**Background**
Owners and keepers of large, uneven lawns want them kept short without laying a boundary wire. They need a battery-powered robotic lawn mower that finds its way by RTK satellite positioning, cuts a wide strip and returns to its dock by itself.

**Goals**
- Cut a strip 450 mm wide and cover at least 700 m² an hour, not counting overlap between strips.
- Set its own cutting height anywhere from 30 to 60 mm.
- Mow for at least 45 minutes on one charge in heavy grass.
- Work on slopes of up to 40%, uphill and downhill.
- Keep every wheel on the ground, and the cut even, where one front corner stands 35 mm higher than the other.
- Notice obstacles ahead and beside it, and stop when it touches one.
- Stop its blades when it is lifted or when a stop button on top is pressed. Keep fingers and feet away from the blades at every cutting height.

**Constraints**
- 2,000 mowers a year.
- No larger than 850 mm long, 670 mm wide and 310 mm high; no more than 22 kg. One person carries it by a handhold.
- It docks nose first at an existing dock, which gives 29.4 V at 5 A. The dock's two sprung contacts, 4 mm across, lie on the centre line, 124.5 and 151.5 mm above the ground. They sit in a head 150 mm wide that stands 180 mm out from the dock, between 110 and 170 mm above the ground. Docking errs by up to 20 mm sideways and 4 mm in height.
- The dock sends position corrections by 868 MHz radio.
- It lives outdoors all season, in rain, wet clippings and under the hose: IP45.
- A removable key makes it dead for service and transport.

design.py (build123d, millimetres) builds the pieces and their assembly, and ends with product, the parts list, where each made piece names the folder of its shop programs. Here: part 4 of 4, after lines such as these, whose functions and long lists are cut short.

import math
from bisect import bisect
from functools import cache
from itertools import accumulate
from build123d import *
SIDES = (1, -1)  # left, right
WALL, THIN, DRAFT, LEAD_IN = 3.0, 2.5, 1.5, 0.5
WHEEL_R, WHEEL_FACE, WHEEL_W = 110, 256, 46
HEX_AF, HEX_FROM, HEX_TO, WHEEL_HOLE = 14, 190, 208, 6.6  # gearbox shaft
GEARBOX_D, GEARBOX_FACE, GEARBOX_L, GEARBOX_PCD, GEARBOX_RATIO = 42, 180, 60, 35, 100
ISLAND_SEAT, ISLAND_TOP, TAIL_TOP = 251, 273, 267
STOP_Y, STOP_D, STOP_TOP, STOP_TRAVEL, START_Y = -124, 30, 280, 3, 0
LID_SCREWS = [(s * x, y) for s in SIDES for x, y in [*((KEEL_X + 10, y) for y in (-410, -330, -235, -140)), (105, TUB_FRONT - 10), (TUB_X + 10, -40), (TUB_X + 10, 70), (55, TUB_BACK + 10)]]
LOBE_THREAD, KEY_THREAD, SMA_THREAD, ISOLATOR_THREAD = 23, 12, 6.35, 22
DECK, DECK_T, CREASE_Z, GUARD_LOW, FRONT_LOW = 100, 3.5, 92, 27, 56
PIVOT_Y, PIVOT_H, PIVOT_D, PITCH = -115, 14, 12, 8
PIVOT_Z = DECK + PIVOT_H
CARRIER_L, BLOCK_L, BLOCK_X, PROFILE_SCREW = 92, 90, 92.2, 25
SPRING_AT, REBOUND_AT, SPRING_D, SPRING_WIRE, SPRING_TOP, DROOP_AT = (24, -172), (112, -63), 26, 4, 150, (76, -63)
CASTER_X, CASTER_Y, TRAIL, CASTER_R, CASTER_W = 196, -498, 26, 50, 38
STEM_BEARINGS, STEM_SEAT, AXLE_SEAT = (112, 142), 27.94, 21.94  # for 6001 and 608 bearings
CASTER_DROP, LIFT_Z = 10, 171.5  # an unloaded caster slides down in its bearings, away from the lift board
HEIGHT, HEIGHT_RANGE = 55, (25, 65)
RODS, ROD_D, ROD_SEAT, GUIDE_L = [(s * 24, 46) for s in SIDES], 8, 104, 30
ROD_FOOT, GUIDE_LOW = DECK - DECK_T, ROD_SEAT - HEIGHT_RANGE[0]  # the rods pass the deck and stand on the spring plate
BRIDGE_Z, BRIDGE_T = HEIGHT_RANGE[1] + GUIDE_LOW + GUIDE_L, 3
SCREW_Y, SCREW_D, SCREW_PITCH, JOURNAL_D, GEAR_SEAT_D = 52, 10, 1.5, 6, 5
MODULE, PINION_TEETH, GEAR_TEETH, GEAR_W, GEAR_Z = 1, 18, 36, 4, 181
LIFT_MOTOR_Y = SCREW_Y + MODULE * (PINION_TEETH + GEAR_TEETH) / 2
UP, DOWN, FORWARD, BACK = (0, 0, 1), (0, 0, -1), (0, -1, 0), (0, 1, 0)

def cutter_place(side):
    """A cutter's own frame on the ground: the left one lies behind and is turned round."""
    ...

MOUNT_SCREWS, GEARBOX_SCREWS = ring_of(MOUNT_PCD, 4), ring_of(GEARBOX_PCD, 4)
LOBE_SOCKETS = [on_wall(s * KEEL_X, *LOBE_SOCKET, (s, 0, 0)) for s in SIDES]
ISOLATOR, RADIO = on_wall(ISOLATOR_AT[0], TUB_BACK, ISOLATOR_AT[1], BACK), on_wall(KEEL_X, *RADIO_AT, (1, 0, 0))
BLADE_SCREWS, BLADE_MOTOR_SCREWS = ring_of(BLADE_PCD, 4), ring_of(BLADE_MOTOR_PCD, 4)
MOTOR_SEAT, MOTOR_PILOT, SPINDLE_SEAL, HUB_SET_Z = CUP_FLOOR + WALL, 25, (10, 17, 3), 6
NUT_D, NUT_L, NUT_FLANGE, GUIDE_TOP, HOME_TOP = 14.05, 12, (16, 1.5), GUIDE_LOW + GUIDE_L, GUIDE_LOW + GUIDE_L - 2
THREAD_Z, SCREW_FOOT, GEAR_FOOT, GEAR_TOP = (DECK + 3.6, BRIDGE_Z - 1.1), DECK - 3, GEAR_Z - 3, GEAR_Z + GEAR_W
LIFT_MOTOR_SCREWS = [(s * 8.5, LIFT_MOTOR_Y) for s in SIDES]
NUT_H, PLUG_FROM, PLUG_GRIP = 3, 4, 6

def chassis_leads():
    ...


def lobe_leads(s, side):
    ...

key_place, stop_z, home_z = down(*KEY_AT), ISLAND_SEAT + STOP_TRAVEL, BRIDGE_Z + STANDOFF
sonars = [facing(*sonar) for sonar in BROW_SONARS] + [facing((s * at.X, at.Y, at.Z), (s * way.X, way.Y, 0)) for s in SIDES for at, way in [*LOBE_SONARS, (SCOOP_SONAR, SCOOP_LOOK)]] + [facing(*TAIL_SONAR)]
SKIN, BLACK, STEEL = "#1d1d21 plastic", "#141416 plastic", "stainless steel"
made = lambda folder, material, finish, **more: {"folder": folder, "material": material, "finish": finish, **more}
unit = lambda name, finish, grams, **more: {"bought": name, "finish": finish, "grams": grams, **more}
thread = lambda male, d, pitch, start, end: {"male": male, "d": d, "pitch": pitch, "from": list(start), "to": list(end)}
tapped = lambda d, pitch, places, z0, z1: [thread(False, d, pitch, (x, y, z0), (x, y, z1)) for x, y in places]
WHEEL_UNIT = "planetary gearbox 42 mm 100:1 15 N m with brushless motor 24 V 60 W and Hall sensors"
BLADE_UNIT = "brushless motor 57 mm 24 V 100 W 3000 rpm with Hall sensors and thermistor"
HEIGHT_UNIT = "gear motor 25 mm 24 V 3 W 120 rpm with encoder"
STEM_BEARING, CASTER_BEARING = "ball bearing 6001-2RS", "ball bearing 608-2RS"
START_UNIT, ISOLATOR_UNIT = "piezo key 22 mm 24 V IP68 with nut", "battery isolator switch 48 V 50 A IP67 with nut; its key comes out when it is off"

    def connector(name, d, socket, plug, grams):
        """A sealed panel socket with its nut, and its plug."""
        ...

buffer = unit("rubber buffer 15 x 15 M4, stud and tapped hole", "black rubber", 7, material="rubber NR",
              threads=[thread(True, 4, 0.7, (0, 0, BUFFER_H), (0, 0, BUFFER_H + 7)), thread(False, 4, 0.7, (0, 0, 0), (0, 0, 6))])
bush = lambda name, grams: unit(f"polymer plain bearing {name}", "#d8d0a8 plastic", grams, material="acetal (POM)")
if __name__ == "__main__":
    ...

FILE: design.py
    STAINLESS = {
        "ISO4762 M5x12": ["Carrier screw"], "ISO4762 M4x10": ["Mount screw"], "ISO4762 M4x8": ["Strap screw"], "ISO4026 M4x6": ["Shaft set screw"], "ISO4026 M4x16": ["Hub set screw"],
        "ISO7380 M4x8": ["Post screw"], "ISO7380 M4x10": ["Gearbox screw", "Guard screw", "Bridge screw", "Hub screw", "Comb screw"], "ISO7380 M4x12": ["Blade motor screw", "Rod screw"],
        "ISO7380 M4x25": ["Nose screw"], "ISO7380 M5x8": ["Cover screw"], "ISO7380 M5x10": ["Blade screw"], "ISO7380 M5x12": ["Bar screw"], "ISO7380 M5x25": ["Block screw"],
        "ISO7380 M6x16": ["Wheel screw"], "ISO7045 M3x6": ["Main board screw", "Home board screw", "Height motor screw"], "ISO7045 M3x8": ["Magnet screw"], "TAPPING 2.2x6.5": ["Camera screw"],
        "TAPPING 2.9x8": ["Navigation board screw", "Hall board screw", "Lift board screw", "Key board screw"], "TAPPING 2.9x16": ["Pod screw"], "TAPPING 2.9x25": ["Caster screw"],
        "TAPPING 3.5x13": ["Island screw", "Junction screw", "Hood screw"], "TAPPING 4.2x19": ["Lid screw", "Plate screw"], "ISO10511 M4": ["Nose nut"], "ISO7089 M6": ["Wheel washer"],
        "ISO4032 M4": ["Contact nut"], "STANDOFF M3x8": ["Main standoff", "Home standoff"], "DIN6799 10": ["Pivot clip", "Stem clip"], "DIN6799 6": ["Axle clip"],
    }
    STANDARD = {
        "INSERT M5x8": ["Carrier insert", "Lid insert"], "INSERT M4x8": ["Stop insert", "Strap insert", "Mount insert", "Nose insert", "Cover insert", "Comb insert"],
        "ORING 50x2": ["Mount O-ring"], "MAGNET 6x3": ["Stop magnet", "Bump magnet", "Home magnet"],
    }
    pieces = {
        "Spine cover": made("spine_cover", "ASA", SKIN), "Island": made("island", "ASA", SKIN), "Antenna pod": made("pod", "ASA", "#38383c plastic"),
        "Stop button": made("stop_button", "PC", "#d0242c plastic"), "Nose block": made("nose_block", "PA6-GF30", "#202023 plastic"),

        "Contact bar": made("contact_bar", "stainless steel 304", STEEL), "Nose guard": made("nose_guard", "structural steel S355", "black paint"),
        **{f"{side} {name}": made(f"{side.lower()}_{name}", material, finish) for side in ("Left", "Right")
           for name, material, finish in (("cover", "ASA", SKIN), ("eye", "ASA", SKIN), ("scoop", "ASA", SKIN), ("frame", "PP-GF30", BLACK))},
        "Rim": made("rim", "PP-GF30", BLACK), "Tyre": made("tyre", "rubber NR", "black rubber"), "Caster tyre": made("caster_tyre", "rubber NR", "black rubber"),
        "Caster outer half": made("caster_outer", "PA6-GF30", BLACK), "Caster inner half": made("caster_inner", "PA6-GF30", BLACK),
        "Tub": made("tub", "PA6-GF30", BLACK), "Lid": made("lid", "ABS", BLACK), "Motor mount": made("mount", "PA6-GF30", BLACK),
        "Cover bar": made("cover_bar", "stainless steel 304", STEEL), "Battery strap": made("strap", "galvanised steel DX51D", "zinc steel"), "Battery pad": made("pad", "foam", "dark grey foam"),
        "Pivot carrier": made("carrier", "aluminium 6063-T6", "aluminium"), "Pivot block": made("pivot_block", "aluminium 6063-T6", "aluminium"),
        "Pivot shaft": made("pivot_shaft", "stainless steel 420", STEEL), "Spring plate": made("spring_plate", "aluminium 5052-H32", "aluminium"),
        "Lobe spring": made("lobe_spring", "stainless steel 304", STEEL), "Rebound spring": made("rebound_spring", "stainless steel 304", STEEL),
        "Stop spring": made("stop_spring", "stainless steel 304", STEEL),
        "Caster fork": made("fork", "stainless steel 304", STEEL), "Caster stem": made("stem", "stainless steel 304", STEEL), "Caster axle": made("axle", "stainless steel 303", STEEL),
        "Blade": made("blade", "stainless steel 420", STEEL), "Blade hub": made("hub", "aluminium 6061-T6", "aluminium"), "Shield": made("shield", "aluminium A380", "aluminium"),
        "Motor cup": made("cup", "aluminium A380", "aluminium"), "Guide rod": made("rod", "stainless steel 303", STEEL),
        "Lead screw": made("lead_screw", "stainless steel 303", STEEL, threads=[thread(True, SCREW_D, SCREW_PITCH, (0, 0, THREAD_Z[0]), (0, 0, THREAD_Z[1]))]),
        "Lead nut": made("lead_nut", "brass C360", "brass", threads=tapped(SCREW_D, SCREW_PITCH, [(0, 0)], 0, NUT_L)),
        "Tail comb": made("tail_comb", "aluminium 5052-H32", "aluminium"),
        "Bridge": made("bridge", "aluminium 5052-H32", "aluminium"), "Gear": made("gear", "acetal (POM)", "white plastic"), "Pinion": made("pinion", "PA6-GF30", BLACK),
        "Ground plane": made("ground_plane", "aluminium 5052-H32", "aluminium"), "Hood": made("hood", "PP", BLACK), "Wiper gasket": made("gasket", "foam", "dark grey foam"),
        **{f"{name} board": made(f"{name.lower()}_board", "FR4", "green plastic") for name in ("Main", "Navigation", "Key", "Hall", "Lift")},
        **{name: {"bought": size, "material": "stainless steel 304", "finish": STEEL} for size, names in STAINLESS.items() for name in names},
        **{name: {"bought": size} for size, names in STANDARD.items() for name in names},
        "Contact stud": {"bought": "STUD M4x12", "material": "stainless steel 420", "finish": STEEL},  # hardened, to clinch into the stainless bar
        "Gearbox": unit(WHEEL_UNIT, "steel", 380, threads=tapped(4, 0.7, GEARBOX_SCREWS, 0, -8)),
        "Gearbox output": unit(WHEEL_UNIT, "steel", 120, threads=tapped(6, 1, [(0, 0)], HEX_TO - GEARBOX_FACE, HEX_TO - GEARBOX_FACE - 14)),
        "Wheel motor": unit(WHEEL_UNIT, "black paint", 340), "Wheel rotor": unit(WHEEL_UNIT, "steel", 110),
        "Blade motor": unit(BLADE_UNIT, "black paint", 560, threads=tapped(4, 0.7, BLADE_MOTOR_SCREWS, MOTOR_SEAT, MOTOR_SEAT + 8)),
        "Blade rotor": unit(BLADE_UNIT, "steel", 190, threads=tapped(4, 0.7, [(0, 0)], 0.5, 12)),
        "Height motor": unit(HEIGHT_UNIT, "steel", 100, threads=tapped(3, 0.5, [(x, 0) for x, _ in LIFT_MOTOR_SCREWS], 0, -5)), "Height motor shaft": unit(HEIGHT_UNIT, "steel", 1.7),
        "Battery": unit("lithium-ion pack 7S5P 25.9 V 12.5 Ah with protection board, thermistor and 25 A fuse", "#2a56a8 plastic", 2100),
        "Sonar": unit("sealed ultrasonic sensor 14 mm 12 V with bezel, chained by plug-in leads on a 3.3 V single-wire bus", "#2c2c30 plastic", 6), "Rain sensor": unit("rain sensor 14 mm 3.3 V with two electrodes", "#2c2c30 plastic", 6),
        "Camera": unit("potted board camera 5 V with sealed M12 lens", "#2a9fc0 plastic", 6), "Antenna": unit("active GNSS patch antenna L1/L2 35 x 35 3.3 V, self-adhesive", "#c8b890 plastic", 38),
        "Start key": unit(START_UNIT, "#38383c plastic", 16, threads=[thread(True, 22, 1, (0, 0, 0), (0, 0, -16))]),
        "Start key nut": unit(START_UNIT, "steel", 3, threads=tapped(22, 1, [(0, 0)], 0, 3)),
        "Isolator": unit(ISOLATOR_UNIT, BLACK, 55, threads=[thread(True, ISOLATOR_THREAD, 1, (0, 0, -WALL), (0, 0, 12))]), "Isolator key": unit(ISOLATOR_UNIT, "#d0242c plastic", 7),
        "Isolator nut": unit(ISOLATOR_UNIT, "steel", 3, threads=tapped(ISOLATOR_THREAD, 1, [(0, 0)], 0, NUT_H)),
        **connector("Lobe", LOBE_THREAD, "panel socket M23, 19 poles 10 A IP67, with O-ring, nut and wires", "plug M23, 19 poles 10 A IP67", (35, 3.5, 60)),
        **connector("Key", KEY_THREAD, "panel socket M12, 12 poles 1.5 A IP67, with O-ring, nut and wires", "angled plug M12, 12 poles 1.5 A IP67", (10, 2, 12)),
        **connector("Antenna", SMA_THREAD, "panel socket SMA IP67, with O-ring, nut and U.FL lead", "angled plug SMA", (3.5, 0.6, 4)),
        "Radio antenna": unit("flexible antenna 868 MHz 70 x 14, self-adhesive, with U.FL lead", BLACK, 1),
        "Grip switch": unit("switching strip 90 mm 24 V IP67 with 8k2 end resistor, in a channel for a 5 mm edge", "black rubber", 9, material="rubber EPDM"),
        "Door grommet": unit("slit slide-in grommet 24 x 22 for three leads", "black rubber", 3.5, material="rubber EPDM"),
        "Lead clip": unit("push-in cable clip for a 5 mm lead and a 4 mm hole", BLACK, 0.3, material="PA6"),
        "Junction": unit("potted junction box IP67 with six leads and a socket for the sonars, 32 V 10 A", "#d8a800 plastic", 70),
        "Vent": unit("pressure vent M12 x 1.5 IP68", "#707074 plastic", 3, threads=[thread(True, 12, 1.5, (0, 0, 0), (0, 0, -8))]),
        "Lift magnet": unit("ring magnet 10 x 3.2 x 3 NdFeB", "chrome", 1.6),
        "Nose grommet": unit("slit sealing grommet 12 mm for three leads", "black rubber", 1.3, material="rubber EPDM"),
        "Stem bearing outer": unit(STEM_BEARING, "steel", 14), "Stem bearing inner": unit(STEM_BEARING, "steel", 7),
        "Caster bearing outer": unit(CASTER_BEARING, "steel", 8), "Caster bearing inner": unit(CASTER_BEARING, "steel", 4),
        "Lid seal": unit("EPDM cord 3 mm 40 Shore A, spliced to a ring", "black rubber", 13, material="rubber EPDM"),
        "Axle seal": unit("shaft seal 17 x 23 x 3 NBR", "black rubber", 2, material="rubber NBR"), "Spindle seal": unit("shaft seal 10 x 17 x 3 NBR", "black rubber", 2, material="rubber NBR"),
        "Sealing washer": unit("bonded seal M4 4.1 x 7.2 x 1, stainless ring with NBR lip", STEEL, 0.2, material="stainless steel 304"),
        "Stop buffer": buffer, "Cover buffer": buffer, "Pivot bush": bush("12 x 14 x 12 with flange", 1), "Guide bush": bush("8 x 10 x 8", 0.4),
        "Lower screw bush": bush("6 x 8 x 6 with flange", 0.3), "Upper screw bush": bush("6 x 8 x 4 with flange", 0.3),
        "Stem spacer": unit("spacer 12.2 x 15 x 22", "aluminium", 3.6, material="aluminium 6061-T6"),
        "Caster spacer": unit("spacer 8.2 x 12 x 3", STEEL, 1.4, material="stainless steel 304"), "Hub washer": unit("large washer ISO 7093 M4", STEEL, 0.8, material="stainless steel 304"),
    }

    def some(name, count=1, start=0):
        return [f"{name}-{start + k + 1}" for k in range(count)]

    def put(copies, way=None, travel=40):
        return {"put": copies, **({"from": list(way), "travel": travel} if way else {})}

    def group(name, steps, way, travel):
        return [{"group": name, "steps": steps}, put([f"@{name}"], way, travel)]

    def looks(place):
        return [round(v, 4) for v in Plane(place).z_dir]

    def joined(how, copies, host):
        return [[copy, host, how] for copy in copies]

    bodies, joints, stops, couples, springs, drives, tools = {"chassis": ["Tub-1"]}, [], [], [], [], [], []
    joins = [*joined("press", some("Carrier insert", 4) + some("Stop insert", 4) + some("Strap insert", 4) + some("Mount insert", 8) + some("Nose insert", 4) + some("Comb insert", 4), "Tub-1"),
             *joined("press", some("Lid insert", 4), "Lid-1"), *joined("press", some("Main standoff", 6), "Battery strap-1"), ["Stop magnet-1", "Stop button-1", "glue"], ["Nose grommet-1", "Tub-1", "press"],
             *(join for k in range(2) for join in joined("press", some("Contact stud", 2, 2 * k), f"Contact bar-{k + 1}")),
             *joined("glue", some("Sonar", 3) + ["Sonar-12", "Rain sensor-1", "Grip switch-1"], "Spine cover-1"), ["Antenna-1", "Ground plane-1", "glue"], ["Radio antenna-1", "Tub-1", "glue"],
             ["Battery pad-1", "Battery strap-1", "glue"],
             ["Shaft set screw-1", "Pivot carrier-1", "glue"]]  # thread-locker
    drive_steps, block_steps, lobe_steps, cutter_steps, wheel_steps, blade_steps = [], [], [], [], [], []

    for k, (s, side) in enumerate(zip(SIDES, ("left", "right"))):
        own = lambda name, count=1: some(name, count, k * count)
        one = lambda name: f"{name}-{k + 1}"
        frame, cover, eye, scoop = (f"{side.title()} {name}-1" for name in ("frame", "cover", "eye", "scoop"))
        outward, inward, cutter = (s, 0, 0), (-s, 0, 0), lambda y, z=0: list((cutter_place(s) * Pos(0, y, z)).position)
        eye_sonars, scoop_sonar, bump_board, home_board = some("Sonar", 3, 3 + 4 * k), f"Sonar-{7 + 4 * k}", f"Hall board-{1 + k}", f"Hall board-{3 + k}"
        bump_screws, guide_bushes, pivot_bushes = own("Hall board screw", 2), own("Guide bush", 4), own("Pivot bush", 2)
        stem_rings, wheel_rings = (list(zip(own(f"{name} bearing outer", 2), own(f"{name} bearing inner", 2))) for name in ("Stem", "Caster"))
        halves = [one("Caster outer half"), one("Caster inner half")]
        each = lambda **counts: [copy for name, count in counts.items() for copy in own(name.replace("_", " "), count)]
        bodies |= {
            f"{side} wheel": each(Gearbox_output=1, Rim=1, Tyre=1, Wheel_washer=1, Wheel_screw=1), f"{side} wheel rotor": own("Wheel rotor"),
            f"{side} lobe": [frame, cover, eye, scoop, *eye_sonars, scoop_sonar, bump_board, home_board, *bump_screws,
                             *each(Pivot_block=1, Pivot_bush=2, Spring_plate=1, Block_screw=4, Plate_screw=4, Lift_board=1, Lift_board_screw=2, Junction=1, Junction_screw=2, Cover_insert=3, Cover_buffer=3, Post_screw=3, Bump_magnet=1,
                                   Stem_bearing_outer=2, Wiper_gasket=1, Guide_rod=2, Rod_screw=2, Lower_screw_bush=1, Upper_screw_bush=1, Bridge=1, Bridge_screw=2, Home_standoff=2,
                                   Home_board_screw=2, Height_motor=1, Height_motor_screw=2, Lead_clip=1, Hood=1, Door_grommet=1, Hood_screw=4)],
            f"{side} swivel": each(Stem_bearing_inner=2, Stem_spacer=1),
            f"{side} fork": each(Caster_stem=1, Caster_fork=1, Lift_magnet=1, Magnet_screw=1, Stem_clip=1, Caster_axle=1, Axle_clip=2, Caster_spacer=2, Caster_bearing_inner=2),
            f"{side} caster": halves + each(Caster_tyre=1, Caster_screw=3, Caster_bearing_outer=2),
            f"{side} carriage": each(Motor_cup=1, Guide_bush=4, Lead_nut=1, Home_magnet=1, Blade_motor=1, Shield=1, Spindle_seal=1, Blade_motor_screw=4),
            f"{side} spindle": each(Blade_rotor=1, Blade_hub=1, Hub_set_screw=1, Hub_washer=1, Hub_screw=1, Blade=1, Blade_screw=4),
            f"{side} screw": each(Lead_screw=1, Gear=1), f"{side} pinion": each(Height_motor_shaft=1, Pinion=1),
        }
        hinge = lambda name, on, at, axis, **more: {"name": f"{side} {name}", "type": "hinge", "on": on, "moves": f"{side} {name}", "at": list(at), "axis": list(axis), **more}
        lobe, low, high = f"{side} lobe", HEIGHT_RANGE[0] - HEIGHT, HEIGHT_RANGE[1] - HEIGHT
        joints += [
            hinge("wheel", "chassis", (s * HEX_FROM, 0, WHEEL_R), (1, 0, 0)), hinge("wheel rotor", "chassis", (s * (GEARBOX_FACE - GEARBOX_L), 0, WHEEL_R), (1, 0, 0)),
            hinge("lobe", "chassis", (s * BLOCK_X, PIVOT_Y, PIVOT_Z), (-1, 0, 0), range=[-PITCH, PITCH], lifted=True),
            hinge("fork", lobe, (s * CASTER_X, CASTER_Y, STEM_BEARINGS[0]), UP, moves=f"{side} swivel"),
            {"name": f"{side} drop", "type": "slide", "on": f"{side} swivel", "moves": f"{side} fork", "at": [s * CASTER_X, CASTER_Y, STEM_BEARINGS[0]], "axis": list(DOWN), "range": [0, CASTER_DROP], "lifted": True},
            hinge("caster", f"{side} fork", (s * CASTER_X, CASTER_Y + TRAIL, CASTER_R), (1, 0, 0)),
            {"name": f"{side} height", "type": "slide", "on": lobe, "moves": f"{side} carriage", "at": cutter(RODS[0][1], HEIGHT + GUIDE_LOW), "axis": list(UP), "range": [low, high]},
            hinge("screw", lobe, cutter(SCREW_Y, DECK), UP), hinge("pinion", lobe, cutter(LIFT_MOTOR_Y, BRIDGE_Z), UP), hinge("spindle", f"{side} carriage", cutter(0, HEIGHT + MOTOR_SEAT), UP),
        ]
        stops += [{"joint": lobe, "at": PITCH, "between": [frame, f"Stop buffer-{2 * k + 1}"]}, {"joint": lobe, "at": -PITCH, "between": [frame, f"Stop buffer-{2 * k + 2}"]},
                  {"joint": f"{side} height", "at": low, "between": [one("Motor cup"), frame]}, {"joint": f"{side} height", "at": high, "between": [one("Motor cup"), one("Bridge")]},
                  {"joint": f"{side} drop", "at": 0, "between": [one("Caster stem"), stem_rings[0][1]]}, {"joint": f"{side} drop", "at": CASTER_DROP, "between": [one("Stem clip"), stem_rings[1][1]]}]
        couples += [
            {"follows": f"{side} wheel rotor", "drive": f"{side} wheel", "ratio": GEARBOX_RATIO, "between": [one("Wheel rotor"), one("Gearbox output")], "unit": True},
            {"follows": f"{side} screw", "drive": f"{side} pinion", "ratio": -PINION_TEETH / GEAR_TEETH, "between": [one("Gear"), one("Pinion")]},
            {"follows": f"{side} height", "drive": f"{side} screw", "ratio": -SCREW_PITCH / 360, "between": [one("Lead nut"), one("Lead screw")]},
        ]
        springs += [{"copy": one(name), "from": [lobe, [s * x, y, DECK]], "to": ["chassis", [s * x, y, SPRING_TOP]]} for name, (x, y) in (("Lobe spring", SPRING_AT), ("Rebound spring", REBOUND_AT))]
        drives += [
            {"joint": f"{side} wheel", "by": [one("Wheel motor"), one("Wheel rotor")], "rated": 9, "peak": 15, "speed": 288},
            {"joint": f"{side} spindle", "by": [one("Blade motor"), one("Blade rotor")], "rated": 0.32, "peak": 0.6, "speed": 18000},
            {"joint": f"{side} pinion", "by": [one("Height motor"), one("Height motor shaft")], "rated": 0.15, "peak": 0.2, "speed": 720},
        ]
        tools.append({"on": one("Blade"), "at": cutter(0, HEIGHT), "payload_kg": 0})
        joins += [
            [one("Axle seal"), one("Motor mount"), "press"], *joined("press", pivot_bushes, one("Pivot block")),
            *joined("press", own("Stem bearing outer", 2) + own("Lower screw bush"), frame), *joined("press", own("Cover insert", 3), cover),
            [one("Bump magnet"), cover, "glue"], [one("Home magnet"), one("Motor cup"), "glue"],
            *joined("glue", [eye, scoop], cover), *joined("glue", eye_sonars, eye), [scoop_sonar, scoop, "glue"], [one("Caster stem"), one("Caster fork"), "weld"],
            *([ring, half, "press"] for (ring, _), half in zip(wheel_rings, halves)), *joined("press", own("Upper screw bush") + own("Home standoff", 2), one("Bridge")), [one("Lead clip"), one("Bridge"), "snap"],
            *joined("press", guide_bushes + own("Lead nut"), one("Motor cup")), [one("Spindle seal"), one("Shield"), "press"],
            [one("Gear"), one("Lead screw"), "press"], [one("Pinion"), one("Height motor shaft"), "press"],
            [one("Wheel screw"), one("Gearbox output"), "glue"], [one("Hub screw"), one("Blade rotor"), "glue"], *joined("glue", own("Blade screw", 4) + own("Hub set screw"), one("Blade hub")),
            *joined("glue", own("Blade motor screw", 4), one("Blade motor")), *joined("glue", own("Gearbox screw", 4), one("Gearbox")), *joined("glue", own("Block screw", 4), one("Pivot block")),
            [one("Magnet screw"), one("Caster stem"), "glue"], *joined("glue", own("Height motor screw", 2), one("Height motor")),
            *([screw, rod, "glue"] for name in ("Rod screw", "Bridge screw") for screw, rod in zip(own(name, 2), own("Guide rod", 2))),
        ]
        drive_steps += [put(own("Mount insert", 4), outward, 12), *group(f"{side} drive", [
            put(own("Motor mount")), put(own("Axle seal"), outward, 6), put(each(Gearbox=1, Gearbox_output=1, Wheel_motor=1, Wheel_rotor=1), inward, 70),
            put(own("Sealing washer", 4), outward), put(own("Gearbox screw", 4), outward), put(own("Mount O-ring"), inward, 100)], outward, 110), put(own("Mount screw", 4), outward),
            {"put": own("Lobe socket"), "path": [[-s * 16, 0, 0.4], [0, 0, 60]]}, put(own("Lobe socket nut"), looks(LOBE_SOCKETS[k]), 15)]
        block_steps += [*group(f"{side} block", [put(own("Pivot block")), put(pivot_bushes[:1], inward, 15), put(pivot_bushes[1:], outward, 15)], outward, 110), put(own("Pivot clip"), UP, 14)]
        lobe_steps += [put(own("Lobe spring") + own("Rebound spring"), DOWN, 60), *group(lobe, [
            put([frame]), put(list(stem_rings[0]), DOWN, 40), put(own("Stem spacer"), UP, 55), put(list(stem_rings[1]), UP, 30),
            put(own("Lower screw bush"), UP, 10), put(own("Spring plate"), DOWN), put(own("Plate screw", 4), DOWN),
            *group(f"{side} caster fork", [
                put(own("Caster fork")), put(own("Caster stem"), UP, 10),
                *group(f"{side} caster wheel", [put(halves[:1]), put(own("Caster tyre"), inward), put(halves[1:], inward), put(own("Caster screw", 3), outward),
                                                put(list(wheel_rings[0]), outward, 10), put(list(wheel_rings[1]), inward, 10)], DOWN, 70),
                put(own("Caster spacer", 2), DOWN, 60), put(own("Caster axle"), outward, 60), put(own("Axle clip", 2), FORWARD, 20)], DOWN, 90),
            put(own("Stem clip"), BACK, 20), put(own("Lift magnet"), UP, 10), put(own("Magnet screw"), UP), put(own("Lift board"), UP), put(own("Lift board screw", 2), UP),
            put(own("Wiper gasket"), UP), put(own("Guide rod", 2), UP), put(own("Rod screw", 2), DOWN),
            *group(f"{side} cutter", [put(own("Motor cup")), put(guide_bushes[::2] + own("Lead nut"), DOWN, 15), put(guide_bushes[1::2] + own("Home magnet"), UP, 15),
                                      put(own("Lead screw"), UP, 60), put(each(Blade_motor=1, Blade_rotor=1), UP, 110)], UP, 130),
            *group(f"{side} height drive", [put(own("Bridge")), put(own("Upper screw bush") + own("Home standoff", 2), DOWN, 15), put(each(Height_motor=1, Height_motor_shaft=1), DOWN, 20),
                                            put(own("Height motor screw", 2) + own("Lead clip"), UP), put(own("Pinion"), UP, 15)], UP, 80),
            put(own("Bridge screw", 2), UP), put(own("Gear"), UP, 15), put([home_board, bump_board], UP), put(own("Home board screw", 2) + bump_screws, UP),
            *group(f"{side} hood", [put(own("Hood")), put(own("Door grommet"), DOWN, 30)], UP, 100), put(own("Hood screw", 4), UP), put(own("Junction"), UP), put(own("Junction screw", 2), UP),
            *group(f"{side} cover", [put([cover]), put(own("Cover insert", 3) + own("Bump magnet"), DOWN, 15), put(own("Cover buffer", 3), DOWN), put([eye], FORWARD), put([scoop], outward),
                                     *(put([copy], looks(at)) for copy, at in zip([*eye_sonars, scoop_sonar], sonars[3 + 4 * k:]))], UP, 170),
            put(own("Post screw", 3), DOWN, 150)], DOWN, 220), put(own("Block screw", 4), DOWN), put(own("Lobe plug"), looks(LOBE_SOCKETS[k]), 10)]
        cutter_steps += [*group(f"{side} underside", [put(own("Shield")), put(own("Spindle seal"), DOWN, 6)], DOWN, 70), put(own("Blade motor screw", 4), DOWN),
                         *group(f"{side} hub", [put(own("Blade hub")), put(own("Hub set screw"), inward)], DOWN, 40), put(own("Hub washer"), DOWN), put(own("Hub screw"), DOWN)]
        wheel_steps += [*group(f"{side} wheel", [put(own("Rim")), put(own("Tyre"), inward, 60)], outward, 80), put(own("Wheel washer"), outward, 60), put(own("Wheel screw"), outward, 70)]
        blade_steps += [put(own("Blade"), DOWN, 50), put(own("Blade screw", 4), DOWN)]

    bodies["stop button"] = ["Stop button-1", "Stop magnet-1"]
    joints.append({"name": "stop button", "type": "slide", "on": "chassis", "moves": "stop button", "at": [0, STOP_Y, stop_z], "axis": list(DOWN), "range": [0, STOP_TRAVEL]})
    stops += [{"joint": "stop button", "at": 0, "between": ["Stop button-1", "Island-1"]}, {"joint": "stop button", "at": STOP_TRAVEL, "between": ["Stop button-1", "Spine cover-1"]}]
    bodies["isolator key"] = ["Isolator key-1"]
    joints.append({"name": "isolator key", "type": "hinge", "on": "chassis", "moves": "isolator key", "at": [round(v, 2) for v in ISOLATOR.position], "axis": looks(ISOLATOR), "range": [0, 90],
                   "holds_by": ["Isolator key-1", "Isolator-1"]})
    stops += [{"joint": "isolator key", "at": end, "between": ["Isolator key-1", "Isolator-1"]} for end in (0, 90)]
    springs.append({"copy": "Stop spring-1", "from": ["chassis", [0, STOP_Y, ISLAND_SEAT]], "to": ["stop button", [0, STOP_Y, STOP_TOP - THIN]]})

    order = [
        put(["Tub-1"]), put(some("Carrier insert", 4) + some("Stop insert", 4) + some("Comb insert", 4), DOWN, 12), put(some("Strap insert", 4), UP, 120), put(some("Nose insert", 4), FORWARD, 12), *drive_steps,
        {"put": ["Isolator-1", "Isolator key-1"], "path": [[-40 * v for v in looks(ISOLATOR)], [0, 0, 120]]}, put(["Isolator nut-1"], looks(ISOLATOR)),
        {"put": ["Radio antenna-1"], "path": [[-5, 0, 0], [0, 0, 40]]},
        put(["Pivot carrier-1"], DOWN), put(some("Carrier screw", 4), DOWN), put(["Pivot shaft-1"], (1, 0, 0), 200), put(["Shaft set screw-1"], DOWN), *block_steps,
        put(some("Stop buffer", 4), DOWN), put(["Nose guard-1"], FORWARD), put(some("Guard screw", 2) + ["Nose grommet-1"], FORWARD),
        *group("nose", [put(["Nose block-1"]), *(step for k in range(2) for step in group(f"contact {k + 1}", [put(some("Contact bar", 1, k)), put(some("Contact stud", 2, 2 * k), FORWARD, 15)], FORWARD, 15)),
                        put(some("Contact nut", 4), BACK), put(some("Contact nut", 2, 4), BACK), put(["Camera-1"], BACK), put(some("Camera screw", 2), BACK)], FORWARD, 60),
        put(some("Nose screw", 4), FORWARD), put(some("Nose nut", 2), BACK, 12), put(["Battery-1"], UP, 120),
        *group("strap", [put(["Battery strap-1"]), put(some("Main standoff", 6), DOWN, 12), put(["Battery pad-1"], DOWN, 70)], UP, 110), put(some("Strap screw", 4), UP, 120),
        put(["Main board-1", "Navigation board-1"], UP, 60), put(some("Main board screw", 6) + some("Navigation board screw", 4), UP, 60),
        # The tub lies on its back here: the springs drop into their pockets, each lobe goes onto its pegs, and the long block screws draw it down against the springs.
        *lobe_steps, *cutter_steps, put(["Tail comb-1"], DOWN, 90), put(some("Comb screw", 4), DOWN), put(["Lid seal-1"], UP),
        *group("lid", [put(["Lid-1"]), put(some("Lid insert", 4), UP, 12), put(["Vent-1"], UP), put(["Key socket-1", "Antenna socket-1"], DOWN), put(["Key socket nut-1", "Antenna socket nut-1"], UP)], UP, 100),
        put(some("Lid screw", len(LID_SCREWS)), UP), put(["Key plug-1", "Antenna plug-1"], UP), put(["Cover bar-1"], UP), put(some("Bar screw", 2), UP), *wheel_steps,
        *group("spine", [put(["Spine cover-1"]), *(put([copy], looks(at)) for copy, at in zip(some("Sonar", 3), sonars)), put(["Rain sensor-1"], BACK), put(["Sonar-12"], looks(sonars[-1])), put(["Grip switch-1"], DOWN, 70),
                         *group("antenna", [put(["Ground plane-1"]), put(["Antenna-1"], UP)], DOWN, 130), put(["Antenna pod-1"], UP), put(some("Pod screw", 2), DOWN), put(["Stop spring-1"], UP),
                         *group("button", [put(["Stop button-1"]), put(["Stop magnet-1"], DOWN, 10)], UP, 40),
                         *group("island", [put(["Island-1"]), put(["Start key-1"], UP), put(["Start key nut-1"], DOWN)], UP, 40),
                         put(some("Island screw", 4), DOWN), put(["Key board-1"], DOWN), put(some("Key board screw", 4), DOWN)], UP, 170),
        put(some("Cover screw", 4), UP), *blade_steps,
    ]

    blades = lambda turns: {f"{side} spindle": -360 * turns for side in ("left", "right")}
    pinions = lambda height: {f"{side} pinion": (height - HEIGHT) * 360 / SCREW_PITCH * GEAR_TEETH / PINION_TEETH for side in ("left", "right")}
    product = {
        "name": "RTK robotic lawn mower", "yearly": 2000, "pieces": pieces, "bodies": bodies, "joins": joins, "joints": joints, "stops": stops, "couples": couples, "springs": springs,
        "rolls": {"along": list(FORWARD), "wheels": [[f"{side} {joint}", f"{tyre}-{k + 1}"] for k, side in enumerate(("left", "right")) for joint, tyre in (("wheel", "Tyre"), ("caster", "Caster tyre"))]},
        "drives": drives, "tools": tools, "order": order,
        # Rails: the pack gives 25.9 V at 25 A through its fuse and the isolator; with the key out, nothing draws from it. The left controller reads its voltage and its thermistor.
        # It charges at 29.4 V 5 A from the contact bars through a 7 A fuse and two switches back to back, so that the bars are dead when bare; the right controller reads the dock's volts and amps.
        # The main board makes 12 V 1 A (gate drivers, sonars), 5 V 2 A (navigation board, camera, motors' Hall sensors) and 3.3 V 0.5 A (two controllers, Hall and lift boards, keys, rain sensor).
        # Motor rail, 25.9 V 25 A: all six motors hang on three switches in parallel, which are on only while both stop latches are set and both controllers permit it.
        # Stop button: two Hall channels with comparators on the key board; either one, or a broken lead, clears its latch, which only the start key sets again. Shorted windings then brake.
        # Wheel motors: a three-phase gate driver and three half bridges each, 5 A peak, by a lead of their own with the Hall lines.
        # Blade motors: the same, 8 A peak; height motors: a DRV8871 each, held to 0.2 A, so that they may stall on their stops.
        # Both go, with their encoders, by the lobe's M23 plug, trunk and junction, which also carry the lobe's sonars and its bump, home and lift boards.
        # The key board also gathers the start key, grip switch, rain sensor and the sonars of brow and tail. The blades stop when either caster drops, or when a hand takes the handhold.
        # Antenna and camera plug into the navigation board, whose 868 MHz radio brings the RTK corrections from the dock.
        "cables": chassis_leads() + lobe_leads(1, "left") + lobe_leads(-1, "right"),
        "show": [
            {"move": {**pinions(35), **blades(3)}, "seconds": 1.2},
            {"move": {"roll": 500, **blades(12)}, "seconds": 1.8, "steady": True},
            {"move": {"roll": 650, "left lobe": 7, **blades(15)}, "seconds": 0.6, "steady": True},
            {"move": {"roll": 800, "left lobe": 0, "right lobe": 7, **blades(18)}, "seconds": 0.6, "steady": True},
            {"move": {"roll": 950, "right lobe": 0, **blades(21)}, "seconds": 0.6, "steady": True},
            {"move": {"roll": 850, "left fork": 180, "right fork": -180, **pinions(HEIGHT), **blades(24)}, "seconds": 1.2},
            {"move": {"stop button": STOP_TRAVEL}, "seconds": 0.4},
        ],
        "spec": {"size": [602, 772, 280], "grams": 20300, "volts": 25.9, "ip": 45},
    }
